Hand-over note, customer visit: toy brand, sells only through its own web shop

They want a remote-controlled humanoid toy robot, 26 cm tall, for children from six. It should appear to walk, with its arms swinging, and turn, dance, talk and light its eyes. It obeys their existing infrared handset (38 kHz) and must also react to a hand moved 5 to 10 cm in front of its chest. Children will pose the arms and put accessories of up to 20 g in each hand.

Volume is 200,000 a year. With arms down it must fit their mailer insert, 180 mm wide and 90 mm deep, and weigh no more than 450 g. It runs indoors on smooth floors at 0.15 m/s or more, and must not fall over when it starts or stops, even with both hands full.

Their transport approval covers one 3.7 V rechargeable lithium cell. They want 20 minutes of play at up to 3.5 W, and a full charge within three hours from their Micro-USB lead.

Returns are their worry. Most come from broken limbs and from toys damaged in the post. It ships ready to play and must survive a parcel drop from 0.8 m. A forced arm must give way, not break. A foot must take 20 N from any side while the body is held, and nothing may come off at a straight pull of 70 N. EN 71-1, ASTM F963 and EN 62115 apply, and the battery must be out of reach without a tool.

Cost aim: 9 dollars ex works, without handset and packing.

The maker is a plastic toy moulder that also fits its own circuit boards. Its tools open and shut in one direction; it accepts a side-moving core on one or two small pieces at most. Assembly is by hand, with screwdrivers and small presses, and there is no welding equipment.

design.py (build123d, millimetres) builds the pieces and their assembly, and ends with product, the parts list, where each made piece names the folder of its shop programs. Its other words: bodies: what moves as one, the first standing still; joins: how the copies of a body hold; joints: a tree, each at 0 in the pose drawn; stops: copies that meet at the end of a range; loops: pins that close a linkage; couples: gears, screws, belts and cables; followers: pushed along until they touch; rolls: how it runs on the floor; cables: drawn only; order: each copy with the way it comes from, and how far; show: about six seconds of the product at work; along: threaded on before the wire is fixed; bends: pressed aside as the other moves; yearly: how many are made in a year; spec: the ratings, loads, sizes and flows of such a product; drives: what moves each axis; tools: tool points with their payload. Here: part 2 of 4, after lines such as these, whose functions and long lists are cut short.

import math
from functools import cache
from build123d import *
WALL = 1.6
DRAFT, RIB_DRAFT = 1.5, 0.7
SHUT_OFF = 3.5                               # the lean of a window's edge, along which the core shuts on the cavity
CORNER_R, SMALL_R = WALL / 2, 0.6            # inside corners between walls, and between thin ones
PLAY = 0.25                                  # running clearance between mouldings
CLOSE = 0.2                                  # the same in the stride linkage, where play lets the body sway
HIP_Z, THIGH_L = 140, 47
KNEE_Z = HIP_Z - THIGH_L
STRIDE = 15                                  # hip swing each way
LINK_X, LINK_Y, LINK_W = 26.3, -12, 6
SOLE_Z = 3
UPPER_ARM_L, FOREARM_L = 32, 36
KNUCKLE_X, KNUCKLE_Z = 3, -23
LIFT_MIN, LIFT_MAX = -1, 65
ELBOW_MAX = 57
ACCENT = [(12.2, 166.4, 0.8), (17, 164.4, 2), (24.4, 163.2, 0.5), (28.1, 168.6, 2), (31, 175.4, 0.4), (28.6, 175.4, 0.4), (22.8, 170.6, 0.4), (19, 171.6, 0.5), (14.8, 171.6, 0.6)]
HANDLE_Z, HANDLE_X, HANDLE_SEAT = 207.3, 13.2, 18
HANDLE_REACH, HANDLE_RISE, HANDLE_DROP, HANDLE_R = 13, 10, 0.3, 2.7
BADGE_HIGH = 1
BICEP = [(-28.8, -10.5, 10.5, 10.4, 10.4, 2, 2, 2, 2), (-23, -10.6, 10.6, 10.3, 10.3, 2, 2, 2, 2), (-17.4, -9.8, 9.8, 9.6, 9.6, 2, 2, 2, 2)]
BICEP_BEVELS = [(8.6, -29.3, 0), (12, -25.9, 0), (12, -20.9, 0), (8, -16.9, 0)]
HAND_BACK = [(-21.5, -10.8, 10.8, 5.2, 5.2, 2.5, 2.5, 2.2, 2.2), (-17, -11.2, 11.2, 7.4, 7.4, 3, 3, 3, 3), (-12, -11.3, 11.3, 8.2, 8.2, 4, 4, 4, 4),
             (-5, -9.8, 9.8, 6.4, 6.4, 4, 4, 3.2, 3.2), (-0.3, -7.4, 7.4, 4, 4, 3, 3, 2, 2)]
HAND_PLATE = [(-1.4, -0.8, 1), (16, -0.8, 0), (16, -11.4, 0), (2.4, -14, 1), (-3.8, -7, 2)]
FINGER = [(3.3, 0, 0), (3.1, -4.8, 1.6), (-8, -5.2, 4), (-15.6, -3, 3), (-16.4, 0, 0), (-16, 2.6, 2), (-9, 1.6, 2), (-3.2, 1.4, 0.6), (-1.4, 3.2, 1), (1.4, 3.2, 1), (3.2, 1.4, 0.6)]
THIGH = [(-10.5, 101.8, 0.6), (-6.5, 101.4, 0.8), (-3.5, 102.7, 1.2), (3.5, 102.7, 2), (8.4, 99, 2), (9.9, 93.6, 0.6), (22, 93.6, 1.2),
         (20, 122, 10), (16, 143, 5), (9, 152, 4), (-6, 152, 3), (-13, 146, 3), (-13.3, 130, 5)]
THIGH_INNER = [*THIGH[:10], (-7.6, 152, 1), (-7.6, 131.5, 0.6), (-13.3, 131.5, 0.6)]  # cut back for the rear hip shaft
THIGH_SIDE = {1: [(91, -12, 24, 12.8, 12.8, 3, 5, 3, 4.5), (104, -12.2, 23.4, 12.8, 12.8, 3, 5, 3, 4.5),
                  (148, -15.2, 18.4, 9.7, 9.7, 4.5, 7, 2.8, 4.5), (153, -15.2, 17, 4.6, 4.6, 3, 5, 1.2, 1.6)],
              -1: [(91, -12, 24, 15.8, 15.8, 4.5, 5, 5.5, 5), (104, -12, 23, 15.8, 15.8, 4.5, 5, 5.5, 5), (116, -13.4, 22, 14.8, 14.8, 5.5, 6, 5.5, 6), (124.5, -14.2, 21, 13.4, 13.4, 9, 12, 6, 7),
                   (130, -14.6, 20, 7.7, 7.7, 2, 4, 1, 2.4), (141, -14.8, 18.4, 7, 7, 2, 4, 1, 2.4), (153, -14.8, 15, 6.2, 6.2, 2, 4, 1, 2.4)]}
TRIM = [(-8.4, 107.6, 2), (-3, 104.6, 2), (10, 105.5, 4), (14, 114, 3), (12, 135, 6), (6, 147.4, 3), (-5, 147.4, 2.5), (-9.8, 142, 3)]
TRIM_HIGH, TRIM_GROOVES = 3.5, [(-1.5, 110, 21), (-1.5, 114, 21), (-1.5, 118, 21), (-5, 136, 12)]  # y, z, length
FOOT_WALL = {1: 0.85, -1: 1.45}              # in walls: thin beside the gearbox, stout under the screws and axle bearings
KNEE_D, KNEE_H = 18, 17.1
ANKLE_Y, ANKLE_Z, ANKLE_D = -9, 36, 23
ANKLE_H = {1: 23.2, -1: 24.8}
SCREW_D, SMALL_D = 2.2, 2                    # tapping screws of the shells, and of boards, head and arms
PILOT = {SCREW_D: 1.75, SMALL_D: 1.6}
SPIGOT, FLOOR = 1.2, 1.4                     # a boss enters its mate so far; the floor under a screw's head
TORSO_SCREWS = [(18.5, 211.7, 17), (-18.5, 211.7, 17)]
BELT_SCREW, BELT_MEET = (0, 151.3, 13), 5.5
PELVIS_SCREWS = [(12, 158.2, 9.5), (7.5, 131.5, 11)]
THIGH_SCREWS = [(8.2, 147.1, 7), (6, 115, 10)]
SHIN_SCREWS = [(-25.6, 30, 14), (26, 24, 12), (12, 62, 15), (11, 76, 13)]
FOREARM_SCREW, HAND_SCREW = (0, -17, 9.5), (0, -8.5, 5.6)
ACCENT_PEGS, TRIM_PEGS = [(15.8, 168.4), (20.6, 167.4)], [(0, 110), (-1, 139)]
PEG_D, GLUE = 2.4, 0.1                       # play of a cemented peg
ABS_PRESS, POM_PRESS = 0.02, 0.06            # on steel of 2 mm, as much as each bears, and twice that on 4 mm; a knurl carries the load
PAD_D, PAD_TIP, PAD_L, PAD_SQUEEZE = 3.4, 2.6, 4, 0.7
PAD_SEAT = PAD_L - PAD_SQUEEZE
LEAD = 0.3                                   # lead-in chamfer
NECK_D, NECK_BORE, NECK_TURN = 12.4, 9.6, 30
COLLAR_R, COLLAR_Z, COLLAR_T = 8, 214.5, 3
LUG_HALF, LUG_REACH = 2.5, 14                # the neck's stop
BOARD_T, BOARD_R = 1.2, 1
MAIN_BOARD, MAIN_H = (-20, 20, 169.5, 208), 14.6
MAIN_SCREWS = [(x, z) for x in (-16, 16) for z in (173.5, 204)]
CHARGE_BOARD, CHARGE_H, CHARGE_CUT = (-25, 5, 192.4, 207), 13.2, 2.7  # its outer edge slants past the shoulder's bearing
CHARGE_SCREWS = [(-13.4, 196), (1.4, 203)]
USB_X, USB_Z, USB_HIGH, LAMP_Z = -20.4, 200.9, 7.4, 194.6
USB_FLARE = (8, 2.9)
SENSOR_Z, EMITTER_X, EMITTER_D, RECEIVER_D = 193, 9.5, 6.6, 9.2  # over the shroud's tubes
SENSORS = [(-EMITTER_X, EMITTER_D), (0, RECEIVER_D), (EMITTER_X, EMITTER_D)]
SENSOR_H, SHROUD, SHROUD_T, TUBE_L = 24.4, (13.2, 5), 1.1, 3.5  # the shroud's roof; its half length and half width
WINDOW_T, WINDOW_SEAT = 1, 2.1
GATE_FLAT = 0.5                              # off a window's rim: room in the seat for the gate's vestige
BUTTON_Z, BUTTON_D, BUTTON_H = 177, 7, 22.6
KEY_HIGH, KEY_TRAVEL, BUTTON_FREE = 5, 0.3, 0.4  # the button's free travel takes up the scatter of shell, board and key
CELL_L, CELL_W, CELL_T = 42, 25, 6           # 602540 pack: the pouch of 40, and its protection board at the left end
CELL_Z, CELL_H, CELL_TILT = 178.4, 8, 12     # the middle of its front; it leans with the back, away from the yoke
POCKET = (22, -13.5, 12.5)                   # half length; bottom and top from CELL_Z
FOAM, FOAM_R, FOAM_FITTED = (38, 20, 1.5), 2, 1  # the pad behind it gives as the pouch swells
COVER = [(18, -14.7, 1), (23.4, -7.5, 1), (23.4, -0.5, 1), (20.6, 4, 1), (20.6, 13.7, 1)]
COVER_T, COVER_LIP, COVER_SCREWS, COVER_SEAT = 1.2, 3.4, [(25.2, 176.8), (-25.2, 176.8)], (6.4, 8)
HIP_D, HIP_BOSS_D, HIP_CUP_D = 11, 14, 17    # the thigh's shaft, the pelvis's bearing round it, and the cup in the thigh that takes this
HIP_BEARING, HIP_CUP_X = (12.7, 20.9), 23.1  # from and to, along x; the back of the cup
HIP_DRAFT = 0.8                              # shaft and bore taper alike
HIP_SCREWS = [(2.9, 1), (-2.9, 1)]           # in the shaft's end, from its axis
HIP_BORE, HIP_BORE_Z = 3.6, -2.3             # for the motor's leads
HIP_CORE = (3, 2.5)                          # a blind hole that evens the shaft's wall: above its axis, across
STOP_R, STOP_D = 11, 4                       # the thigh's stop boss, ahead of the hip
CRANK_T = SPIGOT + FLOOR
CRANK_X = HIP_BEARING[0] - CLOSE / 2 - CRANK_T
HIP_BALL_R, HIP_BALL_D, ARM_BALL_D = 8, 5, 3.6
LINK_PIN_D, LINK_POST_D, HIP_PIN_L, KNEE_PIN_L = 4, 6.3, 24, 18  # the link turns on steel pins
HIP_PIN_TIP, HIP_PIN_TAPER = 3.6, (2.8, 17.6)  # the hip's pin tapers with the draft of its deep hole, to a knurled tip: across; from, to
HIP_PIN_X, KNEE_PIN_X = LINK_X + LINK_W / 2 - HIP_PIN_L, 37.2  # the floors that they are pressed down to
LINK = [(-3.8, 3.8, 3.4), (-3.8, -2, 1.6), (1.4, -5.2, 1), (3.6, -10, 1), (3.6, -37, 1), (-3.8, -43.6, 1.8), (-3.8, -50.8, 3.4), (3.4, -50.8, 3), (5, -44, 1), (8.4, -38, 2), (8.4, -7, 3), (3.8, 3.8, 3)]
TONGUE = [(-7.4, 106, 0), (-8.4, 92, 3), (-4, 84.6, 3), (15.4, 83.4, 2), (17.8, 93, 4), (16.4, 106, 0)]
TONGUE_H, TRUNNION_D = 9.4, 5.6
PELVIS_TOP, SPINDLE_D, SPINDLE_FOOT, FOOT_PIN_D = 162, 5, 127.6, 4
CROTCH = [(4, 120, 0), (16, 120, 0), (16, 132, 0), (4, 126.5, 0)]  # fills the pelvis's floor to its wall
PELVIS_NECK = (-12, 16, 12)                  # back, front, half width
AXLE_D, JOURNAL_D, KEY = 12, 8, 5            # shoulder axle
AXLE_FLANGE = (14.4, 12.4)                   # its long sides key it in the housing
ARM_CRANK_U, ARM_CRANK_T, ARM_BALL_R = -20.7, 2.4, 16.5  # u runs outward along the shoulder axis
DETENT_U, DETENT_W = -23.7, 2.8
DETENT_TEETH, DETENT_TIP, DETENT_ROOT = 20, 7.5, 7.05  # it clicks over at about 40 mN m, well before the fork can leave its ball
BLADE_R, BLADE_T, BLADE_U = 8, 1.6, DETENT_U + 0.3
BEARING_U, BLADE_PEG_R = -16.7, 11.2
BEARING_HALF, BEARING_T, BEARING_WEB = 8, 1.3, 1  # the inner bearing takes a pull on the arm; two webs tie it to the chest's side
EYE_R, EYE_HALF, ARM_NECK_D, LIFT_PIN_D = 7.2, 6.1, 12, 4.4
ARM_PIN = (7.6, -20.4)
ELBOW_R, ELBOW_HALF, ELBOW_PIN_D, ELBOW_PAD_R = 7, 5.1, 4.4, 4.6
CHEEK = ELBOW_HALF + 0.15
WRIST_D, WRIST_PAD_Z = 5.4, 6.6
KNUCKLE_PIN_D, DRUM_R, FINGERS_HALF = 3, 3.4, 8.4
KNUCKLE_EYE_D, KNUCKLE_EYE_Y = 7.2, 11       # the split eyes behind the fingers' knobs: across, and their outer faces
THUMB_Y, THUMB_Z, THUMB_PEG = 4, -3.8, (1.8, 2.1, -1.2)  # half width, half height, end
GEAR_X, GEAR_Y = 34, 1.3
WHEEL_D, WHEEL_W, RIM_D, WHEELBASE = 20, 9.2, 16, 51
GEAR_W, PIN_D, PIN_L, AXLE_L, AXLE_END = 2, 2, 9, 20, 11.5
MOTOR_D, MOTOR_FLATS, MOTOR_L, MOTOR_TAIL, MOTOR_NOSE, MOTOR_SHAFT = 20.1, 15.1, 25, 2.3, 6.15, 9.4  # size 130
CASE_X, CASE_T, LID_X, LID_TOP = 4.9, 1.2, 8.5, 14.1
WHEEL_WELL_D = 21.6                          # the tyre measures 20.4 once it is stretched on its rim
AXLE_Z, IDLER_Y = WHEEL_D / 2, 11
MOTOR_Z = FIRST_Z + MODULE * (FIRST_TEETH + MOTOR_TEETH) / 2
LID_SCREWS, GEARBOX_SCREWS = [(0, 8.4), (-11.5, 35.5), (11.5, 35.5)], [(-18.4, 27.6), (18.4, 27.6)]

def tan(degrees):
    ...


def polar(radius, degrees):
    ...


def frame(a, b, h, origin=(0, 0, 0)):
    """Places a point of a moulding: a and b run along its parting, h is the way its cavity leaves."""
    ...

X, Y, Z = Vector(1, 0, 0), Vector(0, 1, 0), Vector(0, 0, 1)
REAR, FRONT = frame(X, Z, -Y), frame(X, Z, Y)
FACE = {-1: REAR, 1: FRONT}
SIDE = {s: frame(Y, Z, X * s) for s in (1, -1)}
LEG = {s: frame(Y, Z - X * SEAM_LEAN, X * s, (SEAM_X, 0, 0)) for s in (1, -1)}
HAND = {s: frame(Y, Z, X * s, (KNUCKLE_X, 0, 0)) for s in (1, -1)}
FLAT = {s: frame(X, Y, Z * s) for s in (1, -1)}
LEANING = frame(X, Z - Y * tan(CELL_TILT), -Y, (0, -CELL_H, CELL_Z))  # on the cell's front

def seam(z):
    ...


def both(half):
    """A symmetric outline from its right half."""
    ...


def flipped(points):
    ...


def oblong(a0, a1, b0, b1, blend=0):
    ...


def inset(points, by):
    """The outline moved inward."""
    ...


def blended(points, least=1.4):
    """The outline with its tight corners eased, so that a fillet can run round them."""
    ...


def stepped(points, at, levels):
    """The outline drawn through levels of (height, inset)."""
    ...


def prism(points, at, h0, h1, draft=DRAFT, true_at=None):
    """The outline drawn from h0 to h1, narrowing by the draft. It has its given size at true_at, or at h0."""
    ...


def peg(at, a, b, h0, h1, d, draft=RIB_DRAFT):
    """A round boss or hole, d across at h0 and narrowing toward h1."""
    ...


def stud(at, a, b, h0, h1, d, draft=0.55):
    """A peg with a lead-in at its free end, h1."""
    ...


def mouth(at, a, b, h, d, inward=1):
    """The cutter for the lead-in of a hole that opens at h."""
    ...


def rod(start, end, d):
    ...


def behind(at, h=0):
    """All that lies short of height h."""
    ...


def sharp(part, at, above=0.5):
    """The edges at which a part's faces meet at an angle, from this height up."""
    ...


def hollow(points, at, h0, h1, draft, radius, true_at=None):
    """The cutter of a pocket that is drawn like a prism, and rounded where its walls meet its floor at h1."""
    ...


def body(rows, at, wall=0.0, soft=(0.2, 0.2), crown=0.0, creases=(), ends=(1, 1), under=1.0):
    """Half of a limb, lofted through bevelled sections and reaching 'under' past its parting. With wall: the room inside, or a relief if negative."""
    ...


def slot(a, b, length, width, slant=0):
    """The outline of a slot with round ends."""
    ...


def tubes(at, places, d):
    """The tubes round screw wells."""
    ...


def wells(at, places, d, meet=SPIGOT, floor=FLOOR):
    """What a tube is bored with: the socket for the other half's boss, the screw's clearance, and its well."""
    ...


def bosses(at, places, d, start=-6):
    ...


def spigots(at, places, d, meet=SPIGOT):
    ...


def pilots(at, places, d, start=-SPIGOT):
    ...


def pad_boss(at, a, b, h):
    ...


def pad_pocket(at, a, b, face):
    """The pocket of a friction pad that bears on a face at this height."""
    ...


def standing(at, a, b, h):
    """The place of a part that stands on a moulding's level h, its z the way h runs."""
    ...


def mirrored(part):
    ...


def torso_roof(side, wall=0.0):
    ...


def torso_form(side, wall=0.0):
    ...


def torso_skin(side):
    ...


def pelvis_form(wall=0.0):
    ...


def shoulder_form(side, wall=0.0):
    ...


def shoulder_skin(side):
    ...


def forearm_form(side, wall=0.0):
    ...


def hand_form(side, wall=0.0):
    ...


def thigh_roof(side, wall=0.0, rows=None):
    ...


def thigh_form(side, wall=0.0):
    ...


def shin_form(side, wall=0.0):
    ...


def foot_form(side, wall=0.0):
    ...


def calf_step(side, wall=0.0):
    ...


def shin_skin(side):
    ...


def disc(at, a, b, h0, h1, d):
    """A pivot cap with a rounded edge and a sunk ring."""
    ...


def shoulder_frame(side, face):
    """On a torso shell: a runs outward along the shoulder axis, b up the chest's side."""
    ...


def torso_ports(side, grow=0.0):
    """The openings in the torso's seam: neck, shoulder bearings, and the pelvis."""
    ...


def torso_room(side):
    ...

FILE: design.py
def torso_shell(side, posts, holes, studs):
    at, web = FACE[side], BEARING_HALF - BEARING_WEB
    half = [(BEARING_U, BEARING_HALF, 0), (0, BEARING_HALF, 0), (0, web, 0), (BEARING_U + BEARING_T, web, SMALL_R)]
    channel = [*half, *((u, -b, blend) for u, b, blend in reversed(half))]
    bearings = [prism(channel, shoulder_frame(s, side), -3, 25, -0.6, true_at=0) for s in (1, -1)]
    with BuildPart() as shell:
        add(torso_skin(side))
        with BuildPart(mode=Mode.SUBTRACT):
            add(torso_room(side))
            add([*bearings, *posts], mode=Mode.SUBTRACT)
        add([behind(at), *torso_ports(side)], mode=Mode.SUBTRACT)
        add(studs)
        add(holes, mode=Mode.SUBTRACT)
    return shell.part


def belt_tube():
    return peg(REAR, *BELT_SCREW[:2], BELT_MEET - SPIGOT, 17, 6.8, -RIB_DRAFT)


@cache
def make_rear_torso():
    half, low, high = POCKET
    rib = lambda a0, a1, b0, b1, h: prism(oblong(*sorted((a0, a1)), b0, b1), LEANING, h, 17, -0.6)
    seat = CELL_T / math.cos(math.radians(CELL_TILT)) + FOAM_FITTED
    pocket = [*(rib(x - 0.55, x + 0.55, -7 if abs(x) > 15 else -11, 8.5, seat) for x in (5 * k - 17.5 for k in range(8))),
              rib(-7, 7, low - 1.2, low, COVER_LIP + 0.3), rib(7, 15, high, high + 1.2, COVER_LIP + 0.3), *(rib(s * half, s * (half + 1.2), -8, 4, 1.2) for s in (1, -1)),
              *(prism(slot(x + math.copysign(2, x), z - 1, 9, 4.4, math.copysign(27, -x)), REAR, COVER_SEAT[1], 30, -0.6) for x, z in COVER_SCREWS)]
    l, w = (size / 2 + PLAY for size in USB_FLARE)
    usb = [(USB_X - b, USB_Z + a, r) for a, b, r in both([(l - 0.45, -w, 0.2), (l, 0.45 - w, 0.2), (l, w, 0.7)])]
    feet = [(s * HANDLE_X, HANDLE_Z) for s in (1, -1)]
    posts = [*tubes(REAR, TORSO_SCREWS, SCREW_D), *bosses(REAR, CHARGE_SCREWS, SMALL_D, CHARGE_H + BOARD_T), *pocket, *(peg(REAR, *p, HANDLE_SEAT - FLOOR, 24, 8.8, -1) for p in feet),
             pad_boss(REAR, 0, COLLAR_Z, COLLAR_R + 0.4)]
    holes = [*wells(REAR, TORSO_SCREWS, SCREW_D), *wells(REAR, [BELT_SCREW], SCREW_D, BELT_MEET),
             *pilots(REAR, [(*p, 20) for p in CHARGE_SCREWS], SMALL_D, CHARGE_H), pad_pocket(REAR, 0, COLLAR_Z, COLLAR_R), peg(REAR, 0, COLLAR_Z - 0.4, COLLAR_R, 16.6, 2, 0.6),
             *(peg(REAR, *p, HANDLE_SEAT, 26, 2 * HANDLE_R + 0.9, -1) for p in feet), *(peg(REAR, *p, 15, 19, 2.2, 0) for p in feet), *(peg(REAR, s * x, z, 11, 22, PEG_D, 0) for x, z in ACCENT_PEGS for s in (1, -1)),
             prism(usb, REAR, 26, 17, 0.6, true_at=18), peg(REAR, USB_X, LAMP_Z, 17, 26, 1.4, 0), *pilots(REAR, [(*p, COVER_SEAT[0] + 6.8) for p in COVER_SCREWS], SMALL_D, COVER_SEAT[1])]
    return torso_shell(-1, posts, holes, [belt_tube()])


@cache
def make_cell_cover():
    """Shuts the cell's pocket toward the yoke. Its two lips stiffen it."""
    half, low, high = POCKET
    with BuildPart() as cover:
        add(prism(both(COVER), LEANING, -COVER_T, 0, 0))
        add([prism(oblong(-16, 16, *span), LEANING, -0.3, COVER_LIP, 0.6) for span in ((low - 1.1, low), (high, high + 1.1))])
        for x, z in COVER_SCREWS:
            ear = [(half - 0.4, z - 3, 0), (abs(x) + 1.2, z - 2.2, 1), (abs(x) + 2.3, z - 0.6, 0.6), (abs(x) + 2.3, z + 2.3, 1.4), (half - 0.4, z + 2.3, 0)]
            add(prism(ear if x > 0 else flipped(ear), REAR, *COVER_SEAT, 0))
            add(peg(REAR, x, z, 4, 9, SMALL_D + 0.2, 0), mode=Mode.SUBTRACT)
    return cover.part


def make_cell_pad():
    with BuildPart() as pad:
        with BuildSketch():
            RectangleRounded(*FOAM[:2], FOAM_R)
        extrude(amount=FOAM[2])
    return pad.part


def belt_boss():
    return stud(FRONT, *BELT_SCREW[:2], 21, -BELT_MEET, 2 * SCREW_D + 0.3)


@cache
def make_front_torso():
    stop_x = polar(LUG_REACH, 90 - NECK_TURN)[0] + polar(LUG_HALF - 0.08, NECK_TURN)[0]
    neck_stops = [prism(oblong(*sorted((s * (stop_x + 0.13), s * (stop_x + 1.6))), COLLAR_Z - 1.4, 219), FRONT, 1, 25, -0.6) for s in (1, -1)]
    rings = [*(peg(FRONT, x, SENSOR_Z, SENSOR_H, 30, d + 2.6, -1) for x, d in SENSORS), peg(FRONT, 0, BUTTON_Z, BUTTON_H, 30, BUTTON_D + 3, -1)]
    webs = [prism(slot(1.04 * x, z + 1.8, 7.6, 3.8, math.copysign(67, x)), FRONT, -5, 30, -0.6) for x, z, _ in TORSO_SCREWS]
    posts = [*bosses(FRONT, TORSO_SCREWS, SCREW_D), *webs, *bosses(FRONT, MAIN_SCREWS, SMALL_D, MAIN_H + BOARD_T), *neck_stops, *rings]
    holes = [*pilots(FRONT, TORSO_SCREWS, SCREW_D), *pilots(FRONT, [BELT_SCREW], SCREW_D, -BELT_MEET), *pilots(FRONT, [(*p, 21.4) for p in MAIN_SCREWS], SMALL_D, MAIN_H),
             *(peg(FRONT, x, SENSOR_Z, SENSOR_H - 1, 32, d + CLOSE, -0.6) for x, d in SENSORS), peg(FRONT, 0, BUTTON_Z, BUTTON_H - 1, 32, BUTTON_D + PLAY, -0.6)]
    return torso_shell(1, posts, holes, [*spigots(FRONT, TORSO_SCREWS, SCREW_D), belt_boss(), prism(oblong(-2, 2, BELT_SCREW[1], 155), FRONT, PELVIS_NECK[1] + 0.3, 21, -0.6)])


@cache
def make_handle():
    half = [(HANDLE_X, 1), (HANDLE_X, -6), (HANDLE_X - 6, -HANDLE_REACH)]
    rising = Plane.XY.offset(-HANDLE_DROP).rotated((-HANDLE_RISE, 0, 0))
    with BuildPart() as handle:
        with BuildLine(rising) as path:
            FilletPolyline(*half, *((-x, y) for x, y in reversed(half)), radius=6)
        with BuildSketch(Plane(rising.from_local_coords(half[0]), x_dir=X, z_dir=-rising.y_dir)):
            Ellipse(HANDLE_R, HANDLE_R - 0.1)
        sweep(path=path.line)
        split(bisect_by=Plane.XZ)
        add([peg(REAR, s * HANDLE_X, 0, -1, 5.2, PILOT[SMALL_D], 0.55) for s in (1, -1)], mode=Mode.SUBTRACT)
    return handle.part


@cache
def make_right_accent():
    with BuildPart() as accent:
        add(stepped(ACCENT, REAR, [(0.4, 0), (17.6, 0.45), (20.4, 1.4)]) & torso_roof(-1, -1.35))
        add(torso_form(-1, -0.08), mode=Mode.SUBTRACT)
        add([stud(REAR, x, z, 22, 14.2, PEG_D - GLUE, 0) & torso_roof(-1, -0.6) for x, z in ACCENT_PEGS])
    return accent.part


def make_left_accent():
    return mirrored(make_right_accent())


def shroud_rooms(grow=0.0):
    """One room for each emitter, and one for the receiver."""
    l, w = (size - SHROUD_T for size in SHROUD)
    spans = [(-l, -5.9), (-4.6, 4.6), (5.9, l)]
    return [prism(inset(oblong(*span, -w, w, 1), -grow), FLAT[1], MAIN_H - SENSOR_H, grow - SHROUD_T, 0.6) for span in spans]


@cache
def make_sensor_shroud():
    """Black, and clamped between board and chest: from the board to the open air, no light passes from an emitter to the receiver."""
    at, (l, w) = FLAT[1], SHROUD
    with BuildPart() as shroud:
        add(prism(oblong(-l, l, -w, w, 1.6), at, MAIN_H + BOARD_T - SENSOR_H, 0, 0.6))
        add([stud(at, x, 0, 0, TUBE_L, d) for x, d in SENSORS])
        add(shroud_rooms(), mode=Mode.SUBTRACT)
        add([peg(at, x, 0, -2, WINDOW_SEAT + 0.1, d - 3.3, 0.6) for x, d in SENSORS], mode=Mode.SUBTRACT)
        add([peg(at, x, 0, WINDOW_SEAT, TUBE_L + 1, d - 2 * SHROUD_T + GLUE, -1) for x, d in SENSORS], mode=Mode.SUBTRACT)
    return shroud.part


def window_flat(tube_d):
    return tube_d / 2 - SHROUD_T - GATE_FLAT


def window(tube_d):
    with BuildPart() as pane:
        Cylinder(tube_d / 2 - SHROUD_T, WINDOW_T, align=(Align.CENTER, Align.CENTER, Align.MIN))
        chamfer(pane.edges().filter_by(GeomType.CIRCLE).sort_by(Axis.Z)[0], 0.2)
        split(bisect_by=Plane.XZ.offset(-window_flat(tube_d)))
    return pane.part


def make_sensor_window():
    return window(RECEIVER_D)


def make_emitter_window():
    return window(EMITTER_D)


@cache
def make_button():
    r, stem = BUTTON_D / 2, BUTTON_H - MAIN_H - BOARD_T - KEY_HIGH - BUTTON_FREE
    with BuildPart() as button:
        with BuildSketch(Plane.XZ):
            Polygon((0, -stem), (1.1, -stem), (1.2, 3.8), (r - 1.3, 3.8), (r - 1.15, -1.1), (r + 1.1, -1.1), (r + 1.1, 0), (r, 0), (r - 0.08, 4.6), (r - 0.7, 5.2), (0, 5.3), align=None)
        revolve(axis=Axis.Z)
    return button.part


# ---------------------------------------------------------------- pelvis and stride linkage
def pelvis_neck(wall=0.0):
    back, front, half = PELVIS_NECK
    return prism(inset(oblong(back, front, 148, PELVIS_TOP, 1), wall), SIDE[1], -0.6 - wall, half - wall, 1, true_at=0)


def pelvis_ports(grow=0.0):
    """The half holes in the pelvis's seam: the belt screw's tube and boss, the spindle, and the wires."""
    z = BELT_SCREW[1]
    return [rod((0, -20, z), (0, -5, z), 7.3 + 2 * grow), rod((0, 5, z), (0, 24, z), 4.9 + 2 * grow),
            prism(inset(oblong(PELVIS_NECK[1] + 0.1, 24, z, 156), -grow), SIDE[1], -2, 2.5 + grow, 0),
            rod((0, 0, 158), (0, 0, 164), SPINDLE_D + CLOSE + 2 * grow), prism(inset(oblong(4.2, 7.6, 159, 164), -grow), SIDE[1], -2, 5 + grow, SHUT_OFF, true_at=2)]


def stop_slot():
    """The curved slot in which the thigh's boss swings."""
    with BuildPart() as cutter:
        with BuildSketch(Plane.YZ.offset(13.5)):
            with Locations((0, HIP_Z)):
                SlotArc(Edge.make_circle(STOP_R, start_angle=-STRIDE, end_angle=STRIDE), STOP_D + CLOSE)
        extrude(amount=6)
    return cutter.part


def tapered_pin(less=0.0):
    """The form of the hip's link pin, or with less radius of its hole."""
    tip, r = HIP_PIN_TIP / 2 - less, LINK_PIN_D / 2 - less
    with BuildPart() as form:
        with BuildSketch(Plane.XZ):
            Polygon((0, 0), (tip, 0), (tip, HIP_PIN_TAPER[0]), (r, HIP_PIN_TAPER[1]), (r, HIP_PIN_L), (0, HIP_PIN_L), align=None)
        revolve(axis=Axis.Z)
    return form.part


@cache
def pelvis_room():
    back, front, half = PELVIS_NECK
    with BuildPart() as room:
        add(pelvis_form(WALL))
        fillet(room.faces().sort_by(Axis.Z)[-1].edges(), 0.5)  # as much as the bevels take
        add(hollow(inset(oblong(back, front, 148, PELVIS_TOP), WALL), SIDE[1], -0.6 - WALL, half - WALL, 1, CORNER_R, true_at=0))
    return room.part


def pelvis_half(posts, holes, studs=()):
    at, (inner, outer), link_seat = SIDE[1], HIP_BEARING, LINK_X - LINK_W / 2 - PLAY
    gussets = [prism(slot(polar(13, turn)[0], HIP_Z + polar(13, turn)[1], 15, 1.2, turn), at, inner + 0.3, 20, -0.6) for turn in (48, 90, 132, 180, 228)]  # from the hip's bearing to the walls
    pin_hole = standing(at, LINK_Y, HIP_Z, HIP_PIN_X) * tapered_pin(ABS_PRESS)
    badges = [stepped(oblong(*span, 120, 139.6), at, [(-0.4, 0), (4.6, 0.1), (6.8, 3)]) for span in ((-26, -3), (7, 30))]
    with BuildPart() as half:
        add(pelvis_form())
        add([badge & pelvis_form(-BADGE_HIGH) for badge in badges])
        add([pelvis_neck(), peg(at, LINK_Y, HIP_Z, 8, link_seat, LINK_POST_D, 0.6), stud(at, 0, HIP_Z, 13, outer, HIP_BOSS_D + 0.2, HIP_DRAFT)])
        with BuildPart(mode=Mode.SUBTRACT):
            add(pelvis_room())
            add([peg(at, 0, HIP_Z, inner, 20, HIP_BOSS_D + 0.2, -1), *gussets, peg(at, LINK_Y, HIP_Z, HIP_PIN_X - 1.2, 20, LINK_POST_D + 0.1, -0.6)], mode=Mode.SUBTRACT)
            add([prism(oblong(-3.5, 3.5, 120, 129.8), at, -4, 20, -0.6), prism(CROTCH, FRONT, -8, 11, 0), *posts], mode=Mode.SUBTRACT)
        add(behind(at), mode=Mode.SUBTRACT)
        if studs:
            add(studs)
        add([*pelvis_ports(), rod((0, 0, SPINDLE_FOOT - 0.2), (0, 0, 131), FOOT_PIN_D + CLOSE), stop_slot(), *holes], mode=Mode.SUBTRACT)
        add([peg(at, 0, HIP_Z, inner - 0.1, outer + 0.1, HIP_D + CLOSE, -HIP_DRAFT), mouth(at, 0, HIP_Z, outer + 0.1, HIP_D + CLOSE + 0.25, -1)], mode=Mode.SUBTRACT)
        add([pin_hole, mouth(at, LINK_Y, HIP_Z, link_seat + 0.1, LINK_PIN_D, -1)], mode=Mode.SUBTRACT)
    return half.part


def corner_post(r):
    """Joins the upper screw's boss to the corner of the pelvis's neck."""
    y, z, _ = PELVIS_SCREWS[0]
    return prism(oblong(y - r, y + 8, z - r, z + 8, 0.8 * r), SIDE[1], -5, 14, -RIB_DRAFT)


@cache
def make_right_pelvis():
    return pelvis_half([*tubes(SIDE[1], PELVIS_SCREWS[1:], SCREW_D), corner_post(3.4)], wells(SIDE[1], PELVIS_SCREWS, SCREW_D))


@cache
def make_left_pelvis():
    return mirrored(pelvis_half([*bosses(SIDE[1], PELVIS_SCREWS[1:], SCREW_D), corner_post(2.2)], pilots(SIDE[1], PELVIS_SCREWS, SCREW_D), spigots(SIDE[1], PELVIS_SCREWS, SCREW_D)))


def hip_ball(side):
    return Vector(side * (CRANK_X + CRANK_T / 2), 0, HIP_Z + HIP_BALL_R)


def arm_ball(side):
    return shoulder_frame(side, 1)(ARM_CRANK_U + ARM_CRANK_T / 2, -ARM_BALL_R)


def blunt_ball():
    """A hip ball, cut short beyond its widest line to pass the hip's bearing."""
    r = HIP_BALL_D / 2
    with BuildPart() as ball:
        with BuildSketch(Plane.XZ):
            with BuildLine():
                ThreePointArc((0, -r), polar(r, -30), polar(r, 18))
                Polyline(polar(r, 18), (0, 1.15), (0, -r))
            make_face()
        revolve(axis=Axis.Z)
    return ball.part


@cache
def make_cross_bar():
    """Cross bar, spindle and yoke in one: the lower balls lie in the hip cranks, the upper ones in the arm cranks."""
    eye = both([(2, 131.4, 0.5), (3.5, 135, 1), (3.5, 143.4, 1), (8.6, 145.8, 0.6), (8.6, 150.8, 1), (6.2, 156, 2), (3.8, PELVIS_TOP - WALL - 0.3, 0.5)])
    elbows = [shoulder_frame(s, 1)(-27, -ARM_BALL_R) for s in (1, -1)]
    yoke = both([(2, 169, 2), (8, 175, 3), (elbows[0].X + 1.4, elbows[0].Z - 1.5, 0.8), (elbows[0].X + 0.4, elbows[0].Z + 2.2, 0.8), (8, 180, 3)])
    with BuildPart() as bar:
        add([prism(shape, at, 0, half, 1) for shape, half in ((eye, 2.2), (yoke, 1.6)) for at in (REAR, FRONT)])
        add([rod((0, 0, 130.2), (0, 0, 174), SPINDLE_D), rod((0, 0, SPINDLE_FOOT), (0, 0, 131), FOOT_PIN_D)])
        for s, elbow in zip((1, -1), elbows):
            for start, ball, d, end in ((Vector(s * 7, 0, hip_ball(s).Z), hip_ball(s), HIP_BALL_D, blunt_ball()), (elbow, arm_ball(s), ARM_BALL_D, Solid.make_sphere(ARM_BALL_D / 2))):
                add([rod(start, ball, d - 1), Plane(ball, z_dir=ball - start) * end])
        add([peg(at, *BELT_SCREW[:2], 0, 3, 6.2, -8) for at in (REAR, FRONT)], mode=Mode.SUBTRACT)
    return bar.part


@cache
def make_hip_crank():
    """It sits on two spigots of the hip shaft, and keeps the leg in its bearing."""
    with BuildPart() as crank:
        with BuildSketch():
            Circle(HIP_BOSS_D / 2 + 0.2)
            with Locations((0, 5.2)):
                RectangleRounded(HIP_BALL_D + 7, 10.2, 1.8)
            with Locations((0, HIP_BALL_R + 3)):
                SlotCenterToCenter(6, HIP_BALL_D + 0.15, rotation=90, mode=Mode.SUBTRACT)
            with Locations((0, HIP_BORE_Z - 0.2)):
                Circle(1.5, mode=Mode.SUBTRACT)
            with Locations(*HIP_SCREWS):
                Circle(SCREW_D / 2 + 0.1, mode=Mode.SUBTRACT)
        extrude(amount=CRANK_T)
        add([cut for p in HIP_SCREWS for cut in (peg(FLAT[1], *p, FLOOR, CRANK_T + 1, 2 * SCREW_D - 0.25, -0.6), mouth(FLAT[1], *p, CRANK_T + 0.15, 2 * SCREW_D - 0.2, -1))], mode=Mode.SUBTRACT)
    return crank.part

@cache
def make_link():
    half, core = LINK_W / 2, [(4.8, -9, 0.6), (4.8, -38, 0.6), (1.6, -42.6, 0.4), (4, -43, 0.4), (7.2, -37.6, 0.8), (7.2, -7.4, 0.8), (5.2, -2.6, 0.4), (3, -4.8, 0.4)]
    with BuildPart() as link:
        add([prism(LINK, SIDE[s], 0, half, 1) for s in (1, -1)])
        add([prism(core, SIDE[s], 1, half + 1, -1) for s in (1, -1)], mode=Mode.SUBTRACT)
        add([rod((-4, 0, z), (4, 0, z), LINK_PIN_D + CLOSE) for z in (0, -THIGH_L)], mode=Mode.SUBTRACT)
        add([mouth(SIDE[s], 0, z, half, LINK_PIN_D + CLOSE, -1) for z in (0, -THIGH_L) for s in (1, -1)], mode=Mode.SUBTRACT)
    return link.part


# ---------------------------------------------------------------- legs
def thigh_ports(side, grow=0.0):
    """The slots for the link and the rear hip shaft, and the wires' way out through the tongue."""
    at, edge = SIDE[side], side * LINK_X + LINK_W / 2 + 0.35 + grow
    reach = [(-7.6, 131.5, 0), (-7.6, 147.3, 0)] if side > 0 else [(-10.6, 131.7, 0), (-10.6, 128.5, 0), (-2.6, 128.5, 0), (-2.6, 147.3, 0)]
    top = prism(inset([(-20, 131.5 + 0.2 * (side < 0), 0), *reach, (-20, 147.3, 0)], -grow), at, edge - 14, edge, SHUT_OFF, true_at=edge - 2.4)
    knee = prism(inset([(-20, 86, 0), (-7, 86, 0), (-3, 97, 0), (-3, 106.5, 0), (-20, 106.5, 0)], -grow), at, edge - 14, edge, SHUT_OFF, true_at=edge - 2.4)
    return [top, knee, rod((seam(86), 4, 81), (seam(86), 4, 88), 5 + 2 * grow)]


def tongue(side, wall=0.0):
    return prism(inset(TONGUE, wall), LEG[side], -0.7 - wall, TONGUE_H - wall, 1, true_at=0)


def thigh_room(side):
    """Its corners are rounded: all round in the outer half, and about the knee in the inner one."""
    at, rows = LEG[side], THIGH_SIDE[side]
    if side > 0:  # inside, the crease over the knee lies a wall higher, clear of the fillet
        share = WALL / (rows[2][0] - rows[1][0])
        rows = [rows[0], tuple(a + (b - a) * share for a, b in zip(*rows[1:3])), *rows[2:]]
    with BuildPart() as room:
        add(prism(blended(inset(THIGH if side > 0 else THIGH_INNER, WALL)), at, -1 - WALL / 2, 19, true_at=0) & thigh_roof(side, WALL, tuple(rows)))
        fillet([edge for edge in sharp(room.part, at) if side > 0 or edge.center().Z < rows[3][0] - 0.5], CORNER_R)
    return room.part


def thigh_half(side, outside, posts, holes, studs=()):
    at = LEG[side]
    with BuildPart() as half:
        add(thigh_form(side))
        add([tongue(side), *outside])
        with BuildPart(mode=Mode.SUBTRACT):
            add(thigh_room(side))
            add(hollow([(a, b + 3 * (b > KNEE_Z + KNEE_D / 2), blend) for a, b, blend in inset(TONGUE, WALL)], at, -0.7 - WALL, TONGUE_H - WALL, 1, CORNER_R, true_at=0))
            add([peg(at, 0, KNEE_Z, 6.2, 12, TRUNNION_D + 3, -1), *posts], mode=Mode.SUBTRACT)
        add(behind(at), mode=Mode.SUBTRACT)
        if studs:
            add(studs)
        add([*thigh_ports(side), peg(at, 0, KNEE_Z, 5, 12, TRUNNION_D + CLOSE, 0), peg(at, *PELVIS_SCREWS[1][:2], 3, 20, 5, -1), *holes], mode=Mode.SUBTRACT)
    return half.part


@cache
def make_right_outer_thigh():
    at = LEG[1]
    holes = [*pilots(at, THIGH_SCREWS, SCREW_D), *(peg(at, *p, 7, 16, PEG_D, 0) for p in TRIM_PEGS)]
    return thigh_half(1, [], bosses(at, THIGH_SCREWS, SCREW_D), holes, spigots(at, THIGH_SCREWS, SCREW_D))


@cache
def make_right_inner_thigh():
    at, inward = LEG[-1], SIDE[-1]
    root, end = HIP_BEARING[1] + CLOSE / 2, CRANK_X + CRANK_T
    cup = peg(inward, 0, HIP_Z, -HIP_CUP_X, -17.45, HIP_CUP_D, 0.6)
    outside = [cup, stud(inward, STOP_R, HIP_Z, -19, -14.6, STOP_D + 0.05), peg(at, *THIGH_SCREWS[1][:2], 13.4, 16.6, 12, 35)]
    ribs = [prism(oblong(y - 0.55, y + 0.55, 119, 153), inward, 0.7 + LINK_W / 2 - LINK_X, 0, -0.6) for y in (-3.4, 3.4)]  # above and below the cup
    posts = [*tubes(at, THIGH_SCREWS, SCREW_D), *ribs, peg(inward, 0, HIP_Z, -HIP_CUP_X, -15, HIP_CUP_D + 0.1, -0.6)]
    with BuildPart() as half:
        add(thigh_half(-1, outside, posts, [*wells(at, THIGH_SCREWS, SCREW_D), peg(inward, 0, HIP_Z, -root, -15, HIP_BOSS_D + 0.45, -0.6)]))
        add([stud(inward, 0, HIP_Z, -root, -end, HIP_D + 2 * (root - end) * tan(HIP_DRAFT), HIP_DRAFT), peg(inward, 0, HIP_Z, -root, 0.35 - root, HIP_D + 0.8, 45)])
        add([stud(inward, y, HIP_Z + z, -end, SPIGOT - end, 2 * SCREW_D - 0.3) for y, z in HIP_SCREWS])
        add([peg(inward, 0, HIP_Z + HIP_BORE_Z, -24, -9, HIP_BORE + 0.15, 0.55), peg(inward, 0, HIP_Z + HIP_CORE[0], -24, -end - 1.5, HIP_CORE[1], 0.55),
             *pilots(SIDE[1], [(y, HIP_Z + z, CRANK_X + 9) for y, z in HIP_SCREWS], SCREW_D, end - SPIGOT)], mode=Mode.SUBTRACT)
    return half.part


def make_left_outer_thigh():
    return mirrored(make_right_outer_thigh())


def make_left_inner_thigh():
    return mirrored(make_right_inner_thigh())


def trim_frame():
    """The flat on the thigh's outer face."""
    (z0, *_, h0), (z1, *_, h1) = (row[:4] for row in THIGH_SIDE[1][1:3])
    slope = (seam(z1) + h1 - seam(z0) - h0) / (z1 - z0)
    return frame(Y, Z + X * slope, X, (seam(z0) + h0 - slope * z0 + 0.05, 0, 0))


@cache
def make_right_trim():
    at = trim_frame()
    with BuildPart() as trim:
        add(stepped(TRIM, at, [(0, 0), (TRIM_HIGH - 1.4, 0.5), (TRIM_HIGH, 2.2)]))
        add(stepped(TRIM, at, [(-1, 1.2), (1, 1.6), (TRIM_HIGH - 1.5, 2.8)]), mode=Mode.SUBTRACT)
        add([stud(at, *p, TRIM_HIGH - 1, -2.2, PEG_D - GLUE, 0) for p in TRIM_PEGS])
        add([prism(slot(*groove, 1.6, -25), at, TRIM_HIGH + 0.5, TRIM_HIGH - 0.5, 20, true_at=TRIM_HIGH) for groove in TRIM_GROOVES], mode=Mode.SUBTRACT)
    return trim.part


def make_left_trim():
    return mirrored(make_right_trim())


def shin_ports(side, grow=0.0):
    """The knee's opening, and the wheel wells in the sole."""
    knee = prism(inset([(-17.4, 110, 0), (-17.7, 88, 3), (-13.6, 80.4, 1), (-8, 78, 0), (19.4, 78, 0), (19.9, 110, 0)], -grow), LEG[side], -3, TONGUE_H + 0.4 + grow, SHUT_OFF, true_at=0)
    edge = (GEAR_X + LID_X + 1.7 if side > 0 else WHEEL_W / 2 + 0.6 - GEAR_X) + grow
    ends, half = [GEAR_Y + s * WHEELBASE / 2 for s in (1, -1)], 9 if side > 0 else 9.2
    tyres = [peg(SIDE[side], y, AXLE_Z, side * GEAR_X - 2, side * GEAR_X + WHEEL_W / 2 + 0.7 + grow, WHEEL_WELL_D + 2 * grow, 0.6) for y in ends]
    return [knee, *(prism(inset(oblong(y - half, y + half, -2, 6), -grow), SIDE[side], side * GEAR_X - 3, edge, SHUT_OFF, true_at=side * seam(SOLE_Z)) for y in ends), *tyres]


def shin_room(side, wall=WALL, radius=0.0):
    at = LEG[side]
    sole = prism(oblong(-60, 60, -10, SOLE_Z + wall * max(FOOT_WALL[side], 1)), at, 32, -5, 0.6, true_at=0)
    with BuildPart() as room:
        add(shin_form(side, wall))
        add(calf_step(side, wall), mode=Mode.SUBTRACT)
        add(prism(inset(oblong(-28, -13, 28, 46), wall), at, -2.2, 14.2 - wall))
        add(foot_form(side, wall * FOOT_WALL[side]) - sole)
        if radius:  # along the sole, and under the knee
            ends = sharp(room.part, at).sort_by(Axis.Z)
            fillet([ends[0], ends[-1]], radius)
        add(peg(at, ANKLE_Y, ANKLE_Z, 10, ANKLE_H[side] - 0.5 - wall, ANKLE_D + 0.8 - 2 * wall, 4))
        if side > 0:  # the heel is hollowed for the gearbox
            add(peg(SIDE[1], GEAR_Y - WHEELBASE / 2, AXLE_Z, GEAR_X - 2, GEAR_X + LID_X + 1.7 + (WALL - wall) / 2, WHEEL_D - 0.8 + WALL - wall, 0.6))
        else:  # the floor of this hollow shuts the motor in
            add(peg(SIDE[1], GEAR_Y, MOTOR_Z, 16, GEAR_X + CASE_X - MOTOR_L - MOTOR_TAIL - 0.3 - (WALL - wall) / 2, 11.4, 2))
        add(sole, mode=Mode.SUBTRACT)
    return room.part


def shin_half(side, posts, studs, holes):
    at = LEG[side]
    with BuildPart() as half:
        add(shin_skin(side))
        with BuildPart(mode=Mode.SUBTRACT):
            add(shin_room(side, WALL, CORNER_R))
            add([*shin_ports(side), peg(at, 0, KNEE_Z, 9, KNEE_H - 2.2, 12.6, 2)])
            add(posts, mode=Mode.SUBTRACT)
        add(behind(at), mode=Mode.SUBTRACT)
        add([stud(at, 0, KNEE_Z, 15.5, 6.4, TRUNNION_D + 0.1), *studs])
        add([peg(at, 0, KNEE_Z, 8, 20, 2.2, -0.6), *holes], mode=Mode.SUBTRACT)
    return half.part


@cache
def make_right_outer_shin():
    at, out = LEG[1], SIDE[1]
    mounts, seat = [(GEAR_Y + y, z) for y, z in GEARBOX_SCREWS], GEAR_X + CASE_X + CASE_T
    posts = [*bosses(at, SHIN_SCREWS, SCREW_D), *(peg(out, *p, seat, 60, 2 * SMALL_D, -0.6) for p in mounts)]
    link_seat = LINK_X + LINK_W / 2 + PLAY
    holes = [*pilots(at, SHIN_SCREWS, SCREW_D), *pilots(out, [(*p, seat + 8) for p in mounts], SMALL_D, seat),
             peg(out, LINK_Y, KNEE_Z, link_seat - 1, KNEE_PIN_X, LINK_PIN_D - 2 * ABS_PRESS, 0), mouth(out, LINK_Y, KNEE_Z, link_seat - 0.1, LINK_PIN_D)]
    return shin_half(1, posts, [*spigots(at, SHIN_SCREWS, SCREW_D), peg(out, LINK_Y, KNEE_Z, link_seat, 38.4, LINK_POST_D, -0.6)], holes)


@cache
def make_right_inner_shin():
    at, inward = LEG[-1], SIDE[-1]
    axles, end = [(GEAR_Y + s * WHEELBASE / 2, AXLE_Z) for s in (1, -1)], WHEEL_W / 2 + 0.7 - GEAR_X
    webs = [prism(slot(y + polar(3, way)[0], z + polar(3, way)[1], 11, 5.6, way), at, -5, 30, -0.6) for (y, z, _), way in zip(SHIN_SCREWS, (160, 62))]  # to heel and instep
    posts = [*tubes(at, SHIN_SCREWS, SCREW_D), *webs, *(peg(inward, *p, end, 0, 4.6, -0.6) for p in axles)]
    link_seat = LINK_W / 2 + PLAY - LINK_X
    holes = [*wells(at, SHIN_SCREWS, SCREW_D), *(peg(inward, *p, end - 1, -14, PIN_D + 0.3, 0.55) for p in axles), *(mouth(inward, *p, end, PIN_D + 0.3) for p in axles),
             peg(inward, LINK_Y, KNEE_Z, link_seat - 1, KNEE_PIN_L + 0.5 - KNEE_PIN_X, LINK_PIN_D + 0.15, 0), mouth(inward, LINK_Y, KNEE_Z, link_seat - 0.1, LINK_PIN_D + 0.15)]
    return shin_half(-1, posts, [peg(inward, LINK_Y, KNEE_Z, link_seat, -17.6, LINK_POST_D, -0.6)], holes)


def make_left_outer_shin():
    return mirrored(make_right_outer_shin())


def make_left_inner_shin():
    return mirrored(make_right_inner_shin())


# ---------------------------------------------------------------- shoulders
def shoulder_ports(side, grow=0.0):
    """The axle's hole, and the slot whose ends stop the upper arm."""
    r = ARM_NECK_D / 2 + 0.02 + grow
    edge = lambda lift, way: [tuple(Vector(polar(reach, lift - 90)) + Vector(polar(r, lift - 90 + way * 90)))[:2] + (0,) for reach in (0, 24)][::-way]
    fan = [*edge(LIFT_MIN, -1), (*polar(30, -58), 0), *edge(LIFT_MAX, 1)]
    return [prism(fan, FACE[side], -2, EYE_HALF + 0.3 + grow, SHUT_OFF, true_at=0), rod((-13, 0, 0), (-8, 0, 0), AXLE_D + 0.1 + 2 * grow)]


def shoulder_half(side, studs, holes):
    at = FACE[side]
    keys = [prism(oblong(-12, -7.7, *span), at, -3, 16, -0.6, true_at=0) for span in ((6.3, 7.5), (-7.5, -6.3))]
    with BuildPart() as half:
        add(shoulder_skin(side))
        with BuildPart(mode=Mode.SUBTRACT):
            add(shoulder_form(side, WALL - 0.1))
            add([*keys, prism(oblong(-12, -9, -7, 7), at, -3, 16, -0.6, true_at=0)], mode=Mode.SUBTRACT)
        add([behind(at), *shoulder_ports(side)], mode=Mode.SUBTRACT)
        add(studs)
        add(holes, mode=Mode.SUBTRACT)
    return half.part


@cache
def make_right_rear_shoulder():
    return shoulder_half(-1, [peg(REAR, 0, 0, EYE_HALF, 13.4, 7.2, -1)], wells(REAR, [(0, 0)], SCREW_D, EYE_HALF + SPIGOT))


@cache
def make_right_front_shoulder():
    """The pivot ends short of its socket's floor, so that the screw squeezes the arm's eye and sets its friction."""
    pivot = stud(FRONT, 0, 0, 13.4, 0.35 - EYE_HALF - SPIGOT, LIFT_PIN_D + 0.1)
    ring = peg(FRONT, 0, 0, EYE_HALF, 13.4, 8.6, -1) - peg(FRONT, 0, 0, 0, 14, 6.7, 0.6)
    return shoulder_half(1, [pivot, ring], pilots(FRONT, [(0, 0, 11)], SCREW_D, -EYE_HALF - SPIGOT))


def make_left_rear_shoulder():
    return mirrored(make_right_rear_shoulder())


def make_left_front_shoulder():
    return mirrored(make_right_front_shoulder())


# The next four lie on the shoulder axis: their z is u, their -y points down the arm.
@cache
def make_shoulder_axle():
    step, end = ARM_CRANK_U + ARM_CRANK_T + 0.2, DETENT_U + DETENT_W
    with BuildPart() as axle:
        with BuildSketch(Plane.XY.offset(-8.9)):
            RectangleRounded(*AXLE_FLANGE, 3)
        extrude(amount=1.2)
        add([peg(FLAT[1], 0, 0, -8.9, step, AXLE_D, 0.55), stud(FLAT[1], 0, 0, step, end, JOURNAL_D, 0), prism(oblong(-KEY / 2, KEY / 2, -KEY / 2, KEY / 2, 0.6), FLAT[1], end, DETENT_U, 0)])
        add([peg(FLAT[1], 0, 0, -7, step + 1.6, AXLE_D - 3, 1), peg(FLAT[1], 0, 0, step + 2, DETENT_U - 1, PILOT[SCREW_D], 0.55)], mode=Mode.SUBTRACT)
    return axle.part


def sector(r0, r1, a0, a1):
    middle = (a0 + a1) / 2
    arcs = [Edge.make_three_point_arc(polar(r, a0), polar(r, middle), polar(r, a1)) for r in (r0, r1)]
    return Face(Wire([*arcs, *(Edge.make_line(polar(r0, a), polar(r1, a)) for a in (a0, a1))]))


@cache
def make_arm_crank():
    with BuildPart() as crank:
        with BuildSketch(Plane.XY.offset(ARM_CRANK_U)):
            Circle(9.5)
            Polygon((-7, -5), (-7, -11), (-3.7, -13.6), (-3.7, -ARM_BALL_R - 2.2), (3.7, -ARM_BALL_R - 2.2), (3.7, -13.6), (7, -11), (7, -5), align=None)
            with Locations((0, -ARM_BALL_R - 2.5)):
                SlotCenterToCenter(6, ARM_BALL_D + 0.3, rotation=90, mode=Mode.SUBTRACT)
            Circle((JOURNAL_D + PLAY) / 2, mode=Mode.SUBTRACT)
        extrude(amount=ARM_CRANK_T)
        with BuildSketch(Plane.XY.offset(ARM_CRANK_U)):
            add(sector(BLADE_R + BLADE_T + 0.4, 12.2, -115, -65))
            Rectangle(3.8, 30, mode=Mode.SUBTRACT)
        extrude(amount=BLADE_U - ARM_CRANK_U, taper=0.6)
        add(stud(FLAT[1], 0, -BLADE_PEG_R, ARM_CRANK_U, BLADE_U, 1.6, 0))
        with BuildSketch(Plane.XY.offset(ARM_CRANK_U + ARM_CRANK_T)):
            Circle(AXLE_D / 2 + 1.5)
            Circle(AXLE_D / 2 + 0.2, mode=Mode.SUBTRACT)
        extrude(amount=BEARING_U - PLAY - ARM_CRANK_U - ARM_CRANK_T)
    return crank.part


@cache
def make_detent_wheel():
    pitch = 360 / DETENT_TEETH
    with BuildPart() as wheel:
        with BuildSketch(Plane.XY.offset(DETENT_U)):
            Polygon(*(polar(r, k * pitch + turn) for k in range(DETENT_TEETH) for r, turn in ((DETENT_TIP, -1.2), (DETENT_TIP, 1.2), (DETENT_ROOT, pitch / 2))), align=None)
            Rectangle(KEY + 0.15, KEY + 0.15, mode=Mode.SUBTRACT)
        extrude(amount=DETENT_W)
        with BuildSketch(Plane.XY.offset(DETENT_U)):
            Circle(BLADE_R + BLADE_T + 0.2)
            Circle(SCREW_D / 2 + 0.1, mode=Mode.SUBTRACT)
        extrude(amount=-1.2)
    return wheel.part


@cache
def make_detent_blade():
    with BuildPart() as blade:
        with BuildSketch(Plane.XY.offset(BLADE_U)):
            add(sector(BLADE_R, BLADE_R + BLADE_T, -190, 10))
            with Locations((0, 0.9 - BLADE_PEG_R)):
                SlotCenterToCenter(1.8, 3.6, rotation=90)
            Circle(BLADE_R, mode=Mode.SUBTRACT)
            with Locations((0, -BLADE_PEG_R)):
                Circle(0.87, mode=Mode.SUBTRACT)
            with PolarLocations(0, 2):
                Polygon((DETENT_ROOT - 0.1, -0.15), (BLADE_R + 0.2, -1.3), (BLADE_R + 0.2, 1.3), (DETENT_ROOT - 0.1, 0.15), align=None)
        extrude(amount=ARM_CRANK_U - BLADE_U)
    return blade.part


# ---------------------------------------------------------------- arms and hands
def upper_arm_form(wall=0.0):
    at = SIDE[1]
    with BuildPart() as form:
        add(body(BICEP, at, wall, soft=(0.3, 0.3), crown=0.2, under=1 + wall))
        if not wall:
            add(prism(both(BICEP_BEVELS), at, -2, 12, 0.6, true_at=0), mode=Mode.INTERSECT)
        add(peg(at, 0, -UPPER_ARM_L, ELBOW_HALF - wall, 12, 2 * (ELBOW_R + 0.3 + wall), -1), mode=Mode.SUBTRACT)
        add(rod((0, -8, 0), (0, 8, 0), 2 * (EYE_R - wall)) & prism(oblong(wall - EYE_HALF, EYE_HALF - wall, -10, 10), at, -2, 10, 0.6, true_at=0))
        add([rod((0, 0, 0), (0, 0, -20), ARM_NECK_D - 2 * wall), peg(at, 0, -UPPER_ARM_L, -0.6 - wall, ELBOW_HALF - wall, 2 * (ELBOW_R - wall), 1)])
    return form.part


def lift_bore(grow=0.0):
    return rod((0, -9, 0), (0, 9, 0), LIFT_PIN_D + PLAY + 2 * grow)


@cache
def make_upper_arm_half():
    """Two of these, cemented pin in socket, make an upper arm. Ribs across the eye bear the shoulder screw's squeeze."""
    at, pin = SIDE[1], ARM_PIN
    with BuildPart() as half:
        add(upper_arm_form())
        add(prism(oblong(-1.3, 1.3, -UPPER_ARM_L - 8.7, -UPPER_ARM_L - 6), at, -0.4, 2.8, 0))
        with BuildPart(mode=Mode.SUBTRACT):
            add(upper_arm_form(WALL - 0.1))
            add([prism(oblong(*sorted((s * (pin[0] - r), s * 12)), pin[1] - r, -17, 1.2), at, -4, 12, -0.6) for s, r in ((1, 1.4), (-1, 2.2))], mode=Mode.SUBTRACT)
            add([prism(oblong(-7, 7, z - 0.5, z + 0.5), at, -4, 12, -0.6) for z in (-3.3, 3.3)], mode=Mode.SUBTRACT)
        add([behind(at), lift_bore(), peg(at, 0, -UPPER_ARM_L, 2, 6, ELBOW_PIN_D + PLAY, 0), peg(at, -pin[0], pin[1], -1, 7.5, PEG_D, 0)], mode=Mode.SUBTRACT)
        add(stud(at, *pin, 1, -4, PEG_D - GLUE, 0))
    return half.part


def forearm_ports(side, grow=0.0):
    """The gap between the elbow's cheeks, and the wrist's bore."""
    return [prism(inset(oblong(-8.7, 8.7, -9.5, 10), -grow), SIDE[side], -3, CHEEK + grow, SHUT_OFF, true_at=0), rod((0, 0, -FOREARM_L - 2), (0, 0, 3 - FOREARM_L), WRIST_D + PLAY + 2 * grow)]


def forearm_outside(side, wall=0.0):
    crook = [(0, 0, 0), (*polar(20, 19 - ELBOW_MAX), 0), (20, 5, 0)]
    return forearm_form(side, wall) - prism(inset(crook, -wall), SIDE[side], 14, -4, 1, true_at=0)


def forearm_half(side, posts, holes, studs=()):
    at = SIDE[side]
    with BuildPart() as half:
        add(forearm_outside(side))
        add(disc(at, 0, 0, ELBOW_HALF - 0.5, 10.7, 2 * ELBOW_R))
        with BuildPart(mode=Mode.SUBTRACT):
            add(forearm_outside(side, WALL) - peg(at, 0, 0, CHEEK, 12, 2 * ELBOW_R - 0.6, -1))
            add([*forearm_ports(side), peg(at, 0, 0, 4, 8.5, 10, 2)])
            add([peg(at, 2.8, -9, -5, 12, 2.9, -0.6), prism(slot(7.6, -11.4, 11, 1.2, -27), at, -5, 13, -0.6)], mode=Mode.SUBTRACT)  # the elbow's stop, and its web
            add([pad_boss(at, 0, -ELBOW_PAD_R, CHEEK), *posts], mode=Mode.SUBTRACT)
        add(behind(at), mode=Mode.SUBTRACT)
        add([stud(at, 0, 0, 9, 3, ELBOW_PIN_D), *studs])
        add([pad_pocket(at, 0, -ELBOW_PAD_R, ELBOW_HALF), *holes], mode=Mode.SUBTRACT)
    return half.part


@cache
def make_right_outer_forearm():
    at, z = SIDE[1], WRIST_PAD_Z - FOREARM_L
    posts = [*bosses(at, [FOREARM_SCREW], SMALL_D), pad_boss(at, 0, z, WRIST_D / 2 + 0.4)]
    return forearm_half(1, posts, [*pilots(at, [FOREARM_SCREW], SMALL_D), pad_pocket(at, 0, z, WRIST_D / 2)], spigots(at, [FOREARM_SCREW], SMALL_D))


@cache
def make_right_inner_forearm():
    at, z = SIDE[-1], WRIST_PAD_Z - FOREARM_L
    saddle = prism(oblong(-12, 12, z - 0.5, z + 0.5), at, -5, 12, -0.6) - rod((0, 0, z - 2), (0, 0, z + 2), WRIST_D + PLAY)  # opposite the wrist's pad
    return forearm_half(-1, [*tubes(at, [FOREARM_SCREW], SMALL_D), saddle], wells(at, [FOREARM_SCREW], SMALL_D))


def make_left_outer_forearm():
    return mirrored(make_right_outer_forearm())


def make_left_inner_forearm():
    return mirrored(make_right_inner_forearm())


def knuckle(y0, y1, d):
    return rod((KNUCKLE_X, y0, KNUCKLE_Z), (KNUCKLE_X, y1, KNUCKLE_Z), d)


def hand_ports(side, grow=0.0):
    """Room for the fingers' root between the cheeks, and the knuckle pins' bore."""
    between = prism(oblong(-FINGERS_HALF - 0.3, FINGERS_HALF + 0.3, -40, 0), HAND[side], -5, 8, SHUT_OFF, true_at=3)
    root = knuckle(-12, 12, 7.4 + 2 * grow)
    if side < 0:
        root += prism(oblong(-13, 13, -42, KNUCKLE_Z + 2.9 + grow), HAND[side], -6, 9, 0.6, true_at=0)
    return [root & between, knuckle(-14, 14, KNUCKLE_PIN_D + PLAY + 2 * grow)]


def hand_half(side, posts, studs, holes):
    at, seat = HAND[side], KNUCKLE_Z + DRUM_R + PAD_SEAT
    cradle = [prism(oblong(-3, 3, z, z + 1.2), at, -5, 12, -0.6, true_at=0) for z in (seat - 2.7, seat - 0.1)]  # of the friction pad
    pocket = rod((KNUCKLE_X, 0, KNUCKLE_Z), (KNUCKLE_X, 0, seat), PAD_D + 0.02)
    with BuildPart() as half:
        add(hand_form(side))
        add(knuckle(-12, 12, KNUCKLE_EYE_D) & prism(oblong(-KNUCKLE_EYE_Y, KNUCKLE_EYE_Y, -40, 0), at, -1, 8, 0.6, true_at=0))
        with BuildPart(mode=Mode.SUBTRACT):
            add(hand_form(side, WALL - 0.2))
            add([*cradle, *posts], mode=Mode.SUBTRACT)
        add([behind(at), *hand_ports(side), pocket], mode=Mode.SUBTRACT)
        add(studs)
        add(holes, mode=Mode.SUBTRACT)
    return half.part


@cache
def make_hand_back():
    at = HAND[1]
    holes = [*pilots(at, [HAND_SCREW], SMALL_D), *(peg(at, s * 4.4, -9, 4, 12, PEG_D - 0.4, 0) for s in (1, -1))]
    return hand_half(1, bosses(at, [HAND_SCREW], SMALL_D), spigots(at, [HAND_SCREW], SMALL_D), holes)


def thumb_socket(wall=0.0):
    """The socket of the thumb's peg, with room for the gate's vestige on its end; or with a wall the boss round it."""
    w, h, end = THUMB_PEG
    edge = inset(oblong(THUMB_Y - w, THUMB_Y + w, THUMB_Z - h, THUMB_Z + h), -GLUE / 2 - wall)
    return prism(edge, HAND[-1], KNUCKLE_X - end - 0.5 - wall, 12, -0.55)


@cache
def make_right_palm():
    at = HAND[-1]
    with BuildPart() as wrist:
        with BuildSketch(Plane.YZ):
            r, top = WRIST_D / 2, WRIST_PAD_Z + 1.9
            Polygon((0, -1.2), (r, -1.2), (r, 2), (r + 1.5, 2.1), (r + 1.5, 3.2), (r, 3.3), (r, top - LEAD), (r - LEAD, top), (0, top + 0.1), align=None)
        revolve(axis=Axis.Z)
    posts = [*tubes(at, [HAND_SCREW], SMALL_D), thumb_socket(1.1), prism(oblong(-0.6, 0.6, -7, 0), at, -5, 12, -0.6)]
    return hand_half(-1, posts, [wrist.part], [*wells(at, [HAND_SCREW], SMALL_D), thumb_socket()])


def make_left_palm():
    return mirrored(make_right_palm())


def hand_cap(wall):
    return body(HAND_BACK, HAND[1], wall, soft=(0.35, 0.35), crown=0.3, ends=(1, 1), under=9 + wall)


@cache
def make_hand_plate():
    with BuildPart() as plate:
        add(hand_cap(-1.15) & prism(HAND_PLATE, FRONT, -16, 16, 0))
        add(hand_cap(-0.1), mode=Mode.SUBTRACT)
        add([stud(HAND[1], s * 4.4, -9, 12, 5, PEG_D - 0.4 - GLUE, 0) & hand_cap(-0.6) for s in (1, -1)])
    return plate.part


@cache
def make_fingers():
    pitch = FINGERS_HALF / 2 + 0.1
    plans = [oblong(-18, 5, y - pitch / 2 + 0.2, y + pitch / 2 - 0.2) for y in (pitch * (k - 1.5) for k in range(4))]
    with BuildPart() as fingers:
        add([stepped(plan, FLAT[s], [(0, 0), (depth - 1.8, 0.1), (depth - 0.6, 0.45), (depth + 0.3, 1.3)]) for plan in plans for s, depth in ((1, 3), (-1, 5))])
        add(prism(oblong(-15, 2, -FINGERS_HALF + 1, FINGERS_HALF - 1), FLAT[1], -2.4, 0.9, 0))
        add(prism(FINGER, FRONT, -10, 10, 0), mode=Mode.INTERSECT)
        with BuildSketch(Plane.XY) as pins:
            half = [(KNUCKLE_PIN_D / 2, 11.2), (3.4, 11.3), (3.1, 12.8), (0.9, 13.2), (0.7, 13.6), (0, 13.7)]
            Polygon(*half, *((r, -y) for r, y in reversed(half)), align=None)
            fillet(pins.vertices().group_by(Axis.X)[-2], 1.6)
        revolve(axis=Axis.Y)
        add(rod((0, -2.2, 0), (0, 2.2, 0), 2 * DRUM_R) - behind(FLAT[1]))  # the friction pad's track, cored on both sides
        add([prism(oblong(-1.9, 1.9, y - 0.75, y + 0.75, 0.5), FLAT[1], 4, 0.3, 1) for y in (-2.4, 2.4)], mode=Mode.SUBTRACT)
    return fingers.part
